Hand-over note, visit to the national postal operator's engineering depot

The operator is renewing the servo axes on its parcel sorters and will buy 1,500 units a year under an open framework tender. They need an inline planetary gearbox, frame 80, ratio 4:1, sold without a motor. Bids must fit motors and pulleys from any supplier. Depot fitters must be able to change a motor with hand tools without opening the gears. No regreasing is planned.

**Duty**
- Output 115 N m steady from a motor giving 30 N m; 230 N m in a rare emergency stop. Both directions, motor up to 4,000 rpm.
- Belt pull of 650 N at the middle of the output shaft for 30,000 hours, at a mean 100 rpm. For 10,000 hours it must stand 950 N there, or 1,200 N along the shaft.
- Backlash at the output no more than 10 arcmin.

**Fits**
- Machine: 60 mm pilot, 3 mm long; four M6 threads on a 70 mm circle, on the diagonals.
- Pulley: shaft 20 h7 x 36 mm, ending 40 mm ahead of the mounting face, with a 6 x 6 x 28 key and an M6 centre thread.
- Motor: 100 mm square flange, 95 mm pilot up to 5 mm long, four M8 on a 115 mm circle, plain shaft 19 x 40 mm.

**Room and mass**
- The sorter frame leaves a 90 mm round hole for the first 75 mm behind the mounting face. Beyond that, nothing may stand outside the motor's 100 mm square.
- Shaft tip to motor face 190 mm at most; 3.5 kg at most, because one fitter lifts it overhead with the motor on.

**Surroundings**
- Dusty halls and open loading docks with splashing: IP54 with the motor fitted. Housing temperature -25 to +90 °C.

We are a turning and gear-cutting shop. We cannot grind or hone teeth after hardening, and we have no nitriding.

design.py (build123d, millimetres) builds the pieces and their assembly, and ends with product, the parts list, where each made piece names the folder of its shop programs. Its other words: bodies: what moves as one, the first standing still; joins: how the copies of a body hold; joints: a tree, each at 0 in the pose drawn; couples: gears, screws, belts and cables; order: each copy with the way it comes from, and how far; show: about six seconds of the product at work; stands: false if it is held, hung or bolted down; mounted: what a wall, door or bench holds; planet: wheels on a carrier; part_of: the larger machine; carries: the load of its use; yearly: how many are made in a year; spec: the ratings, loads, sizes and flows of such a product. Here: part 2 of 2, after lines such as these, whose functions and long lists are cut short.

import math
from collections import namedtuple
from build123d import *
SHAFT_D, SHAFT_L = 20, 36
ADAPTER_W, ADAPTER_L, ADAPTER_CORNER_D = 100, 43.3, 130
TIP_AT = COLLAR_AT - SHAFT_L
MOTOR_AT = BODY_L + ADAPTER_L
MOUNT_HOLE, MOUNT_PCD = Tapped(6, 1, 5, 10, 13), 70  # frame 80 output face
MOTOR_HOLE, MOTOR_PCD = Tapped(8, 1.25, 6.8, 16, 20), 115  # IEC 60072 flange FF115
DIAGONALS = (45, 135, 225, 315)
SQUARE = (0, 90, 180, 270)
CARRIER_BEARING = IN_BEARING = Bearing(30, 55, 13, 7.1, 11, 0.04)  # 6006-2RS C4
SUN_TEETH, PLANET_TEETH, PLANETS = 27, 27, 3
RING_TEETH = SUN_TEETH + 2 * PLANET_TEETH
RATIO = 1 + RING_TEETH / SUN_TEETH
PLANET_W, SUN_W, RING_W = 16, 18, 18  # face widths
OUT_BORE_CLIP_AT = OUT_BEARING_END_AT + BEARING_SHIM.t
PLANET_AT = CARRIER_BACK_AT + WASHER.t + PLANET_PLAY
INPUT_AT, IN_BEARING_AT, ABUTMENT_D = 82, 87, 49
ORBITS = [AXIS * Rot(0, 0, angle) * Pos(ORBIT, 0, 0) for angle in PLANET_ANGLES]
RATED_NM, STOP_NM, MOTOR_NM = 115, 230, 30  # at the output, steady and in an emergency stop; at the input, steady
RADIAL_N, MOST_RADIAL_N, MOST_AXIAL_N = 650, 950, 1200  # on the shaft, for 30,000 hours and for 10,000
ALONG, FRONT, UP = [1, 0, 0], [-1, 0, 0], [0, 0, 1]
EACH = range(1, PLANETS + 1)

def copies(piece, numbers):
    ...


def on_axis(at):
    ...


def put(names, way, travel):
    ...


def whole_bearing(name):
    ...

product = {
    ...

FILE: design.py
    "joins": [
        ["Locating pin-1", "Housing-1", "press"],
        *[[f"{name} bearing outer ring-1", "Housing-1", "press"] for name in ("Output", "Carrier")],
        *[[f"{name} bearing inner ring-1", "Output shaft-1", "press"] for name in ("Output", "Carrier")],
        ["Input bearing outer ring-1", "Input housing-1", "press"],
        ["Input bearing inner ring-1", "Input hub-1", "press"],
        ["Output bore circlip-1", "Housing-1", "snap"],
        ["Input bore circlip-1", "Input housing-1", "snap"],
        ["Shaft circlip-1", "Output shaft-1", "snap"],
        ["Hub circlip-1", "Input hub-1", "snap"],
        *[[f"Pin circlip-{n}", f"Planet pin-{n}", "snap"] for n in EACH],
        *[[f"Planet pin-{n}", "Output shaft-1", "press"] for n in EACH],
        ["Key-1", "Output shaft-1", "press"],
        ["Sun-1", "Input hub-1", "press"],
        ["Clamp pin-1", "Clamp ring-1", "press"],
        ["Clamp ring-1", "Input hub-1", "clamp"],
    ],
    "joints": [
        {"name": "input", "type": "hinge", "on": "housing", "moves": "input", "at": on_axis(IN_BEARING_AT + IN_BEARING.width / 2), "axis": ALONG},
        {"name": "output", "type": "hinge", "on": "housing", "moves": "output", "at": on_axis(OUT_BORE_CLIP_AT), "axis": ALONG},
        *[{"name": f"planet {n}", "type": "hinge", "on": "output", "moves": f"planet {n}", "axis": ALONG,
           "at": list((orbit * Pos(0, 0, PLANET_AT + PLANET_W / 2)).position)} for n, orbit in zip(EACH, ORBITS)],
    ],
    "couples": [
        # The sun meshes with all three planets, and each drives the carrier through its pin; one is named
        {"follows": "output", "drive": "input", "ratio": 1 / RATIO, "between": ["Planet-1", "Sun-1"], "planet": True},
        *[{"follows": f"planet {n}", "drive": "output", "ratio": -RING_TEETH / PLANET_TEETH,
           "between": [f"Planet-{n}", "Ring gear-1"], "planet": True} for n in EACH],
    ],
    "order": [
        {"put": ["Housing-1"]},
        put(["Locating pin-1"], ALONG, 15),
        put(whole_bearing("Carrier bearing"), ALONG, 80),  # pressed by its outer ring
        {"group": "carrier", "steps": [{"put": ["Output shaft-1"]}, put(copies("Planet pin", EACH), ALONG, 20)]},
        put(["@carrier"], ALONG, 145),  # a sleeve through the empty front seat backs the inner ring, so the balls take no force
        put(["Output bore circlip-1"], FRONT, 60),
        put(["Bearing shim-1"], FRONT, 60),
        put(whole_bearing("Output bearing"), FRONT, 60),  # pressed by both rings at once, with the carrier on an anvil
        put(["Shaft shim-1"], FRONT, 45),
        put(["Shaft circlip-1"], FRONT, 45),
        {"group": "ring", "steps": [{"put": ["Ring gear-1"]}, put(["O-ring-1"], FRONT, 45)]},
        put(["@ring"], ALONG, 60),
        put(copies("Thrust washer", EACH), ALONG, 60),
        *[step for n in EACH for step in (
            {"group": f"planet {n}", "steps": [{"put": [f"Planet-{n}"]}, put([f"Needle set-{n}"], ALONG, 20)]},
            put([f"@planet {n}"], ALONG, 60))],  # one at a time and without force, turned until it finds the ring's teeth
        put(copies("Thrust washer", [PLANETS + n for n in EACH]), ALONG, 40),
        put(copies("Pin circlip", EACH), ALONG, 40),
        {"group": "input stage", "steps": [
            {"put": ["Input hub-1"]},
            put(["Sun-1"], FRONT, 20),
            put(whole_bearing("Input bearing"), ALONG, 45),  # pressed by its inner ring
            put(["Hub circlip-1"], ALONG, 30),
            put(["Clamp ring-1"], ALONG, 20),  # a blade through both slits clocks it
            put(["Clamp pin-1"], UP, 20),
            put(["Input housing-1"], ALONG, 50),  # a sleeve from the front backs the outer ring
            put(["Input bore circlip-1"], FRONT, 35),
            put(["Input O-ring-1"], FRONT, 45),
            put(["Clamp screw-1"], UP, 45)]},
        put(["@input stage"], ALONG, 70),
        put(copies("Housing screw", range(1, len(DIAGONALS) + 1)), ALONG, 35),
        put(["Motor adapter-1"], ALONG, 45),
        put(copies("Adapter screw", range(1, len(SQUARE) + 1)), ALONG, 45),
        put(["Access plug-1"], UP, 15),
        put(["Key-1"], UP, 10),
    ],
    "show": [{"move": {"input": 360 * RATIO}, "seconds": 3.5, "steady": True}, {"move": {"input": 180 * RATIO}, "seconds": 1.5}, {"move": {"input": 0}, "seconds": 1.5}],
    "stands": False,
    "mounted": ["Housing-1"],
    "part_of": "servo axis of a machine or robot",
    "carries": [{"on": ["Output shaft-1"], "newtons": RADIAL_N}],
    "spec": {
        "size": [MOTOR_AT - TIP_AT, ADAPTER_W, ADAPTER_W],
        "grams": 2800,
        "ip": 54,  # with the motor on, whose flange closes the clamp's room
        "mates": [["Housing-1", f"PCD {MOUNT_PCD}"], ["Motor adapter-1", f"PCD {MOTOR_PCD}"], ["Output shaft-1", "M6"]],
        "work": [{"drive": "input", "by": "motor", "out": "output", "travel": 360 / RATIO, "newtons": RATED_NM * 1000, "rated": MOTOR_NM * 1000}],
        "loads": [{"joint": "output", "newton_metres": STOP_NM},
                  {"on": "Output shaft-1", "newtons": MOST_RADIAL_N, "way": [0, 0, -1], "at": on_axis(TIP_AT + SHAFT_L / 2)},
                  {"on": "Output shaft-1", "newtons": MOST_AXIAL_N, "way": ALONG, "at": on_axis(TIP_AT)}],
    },
}
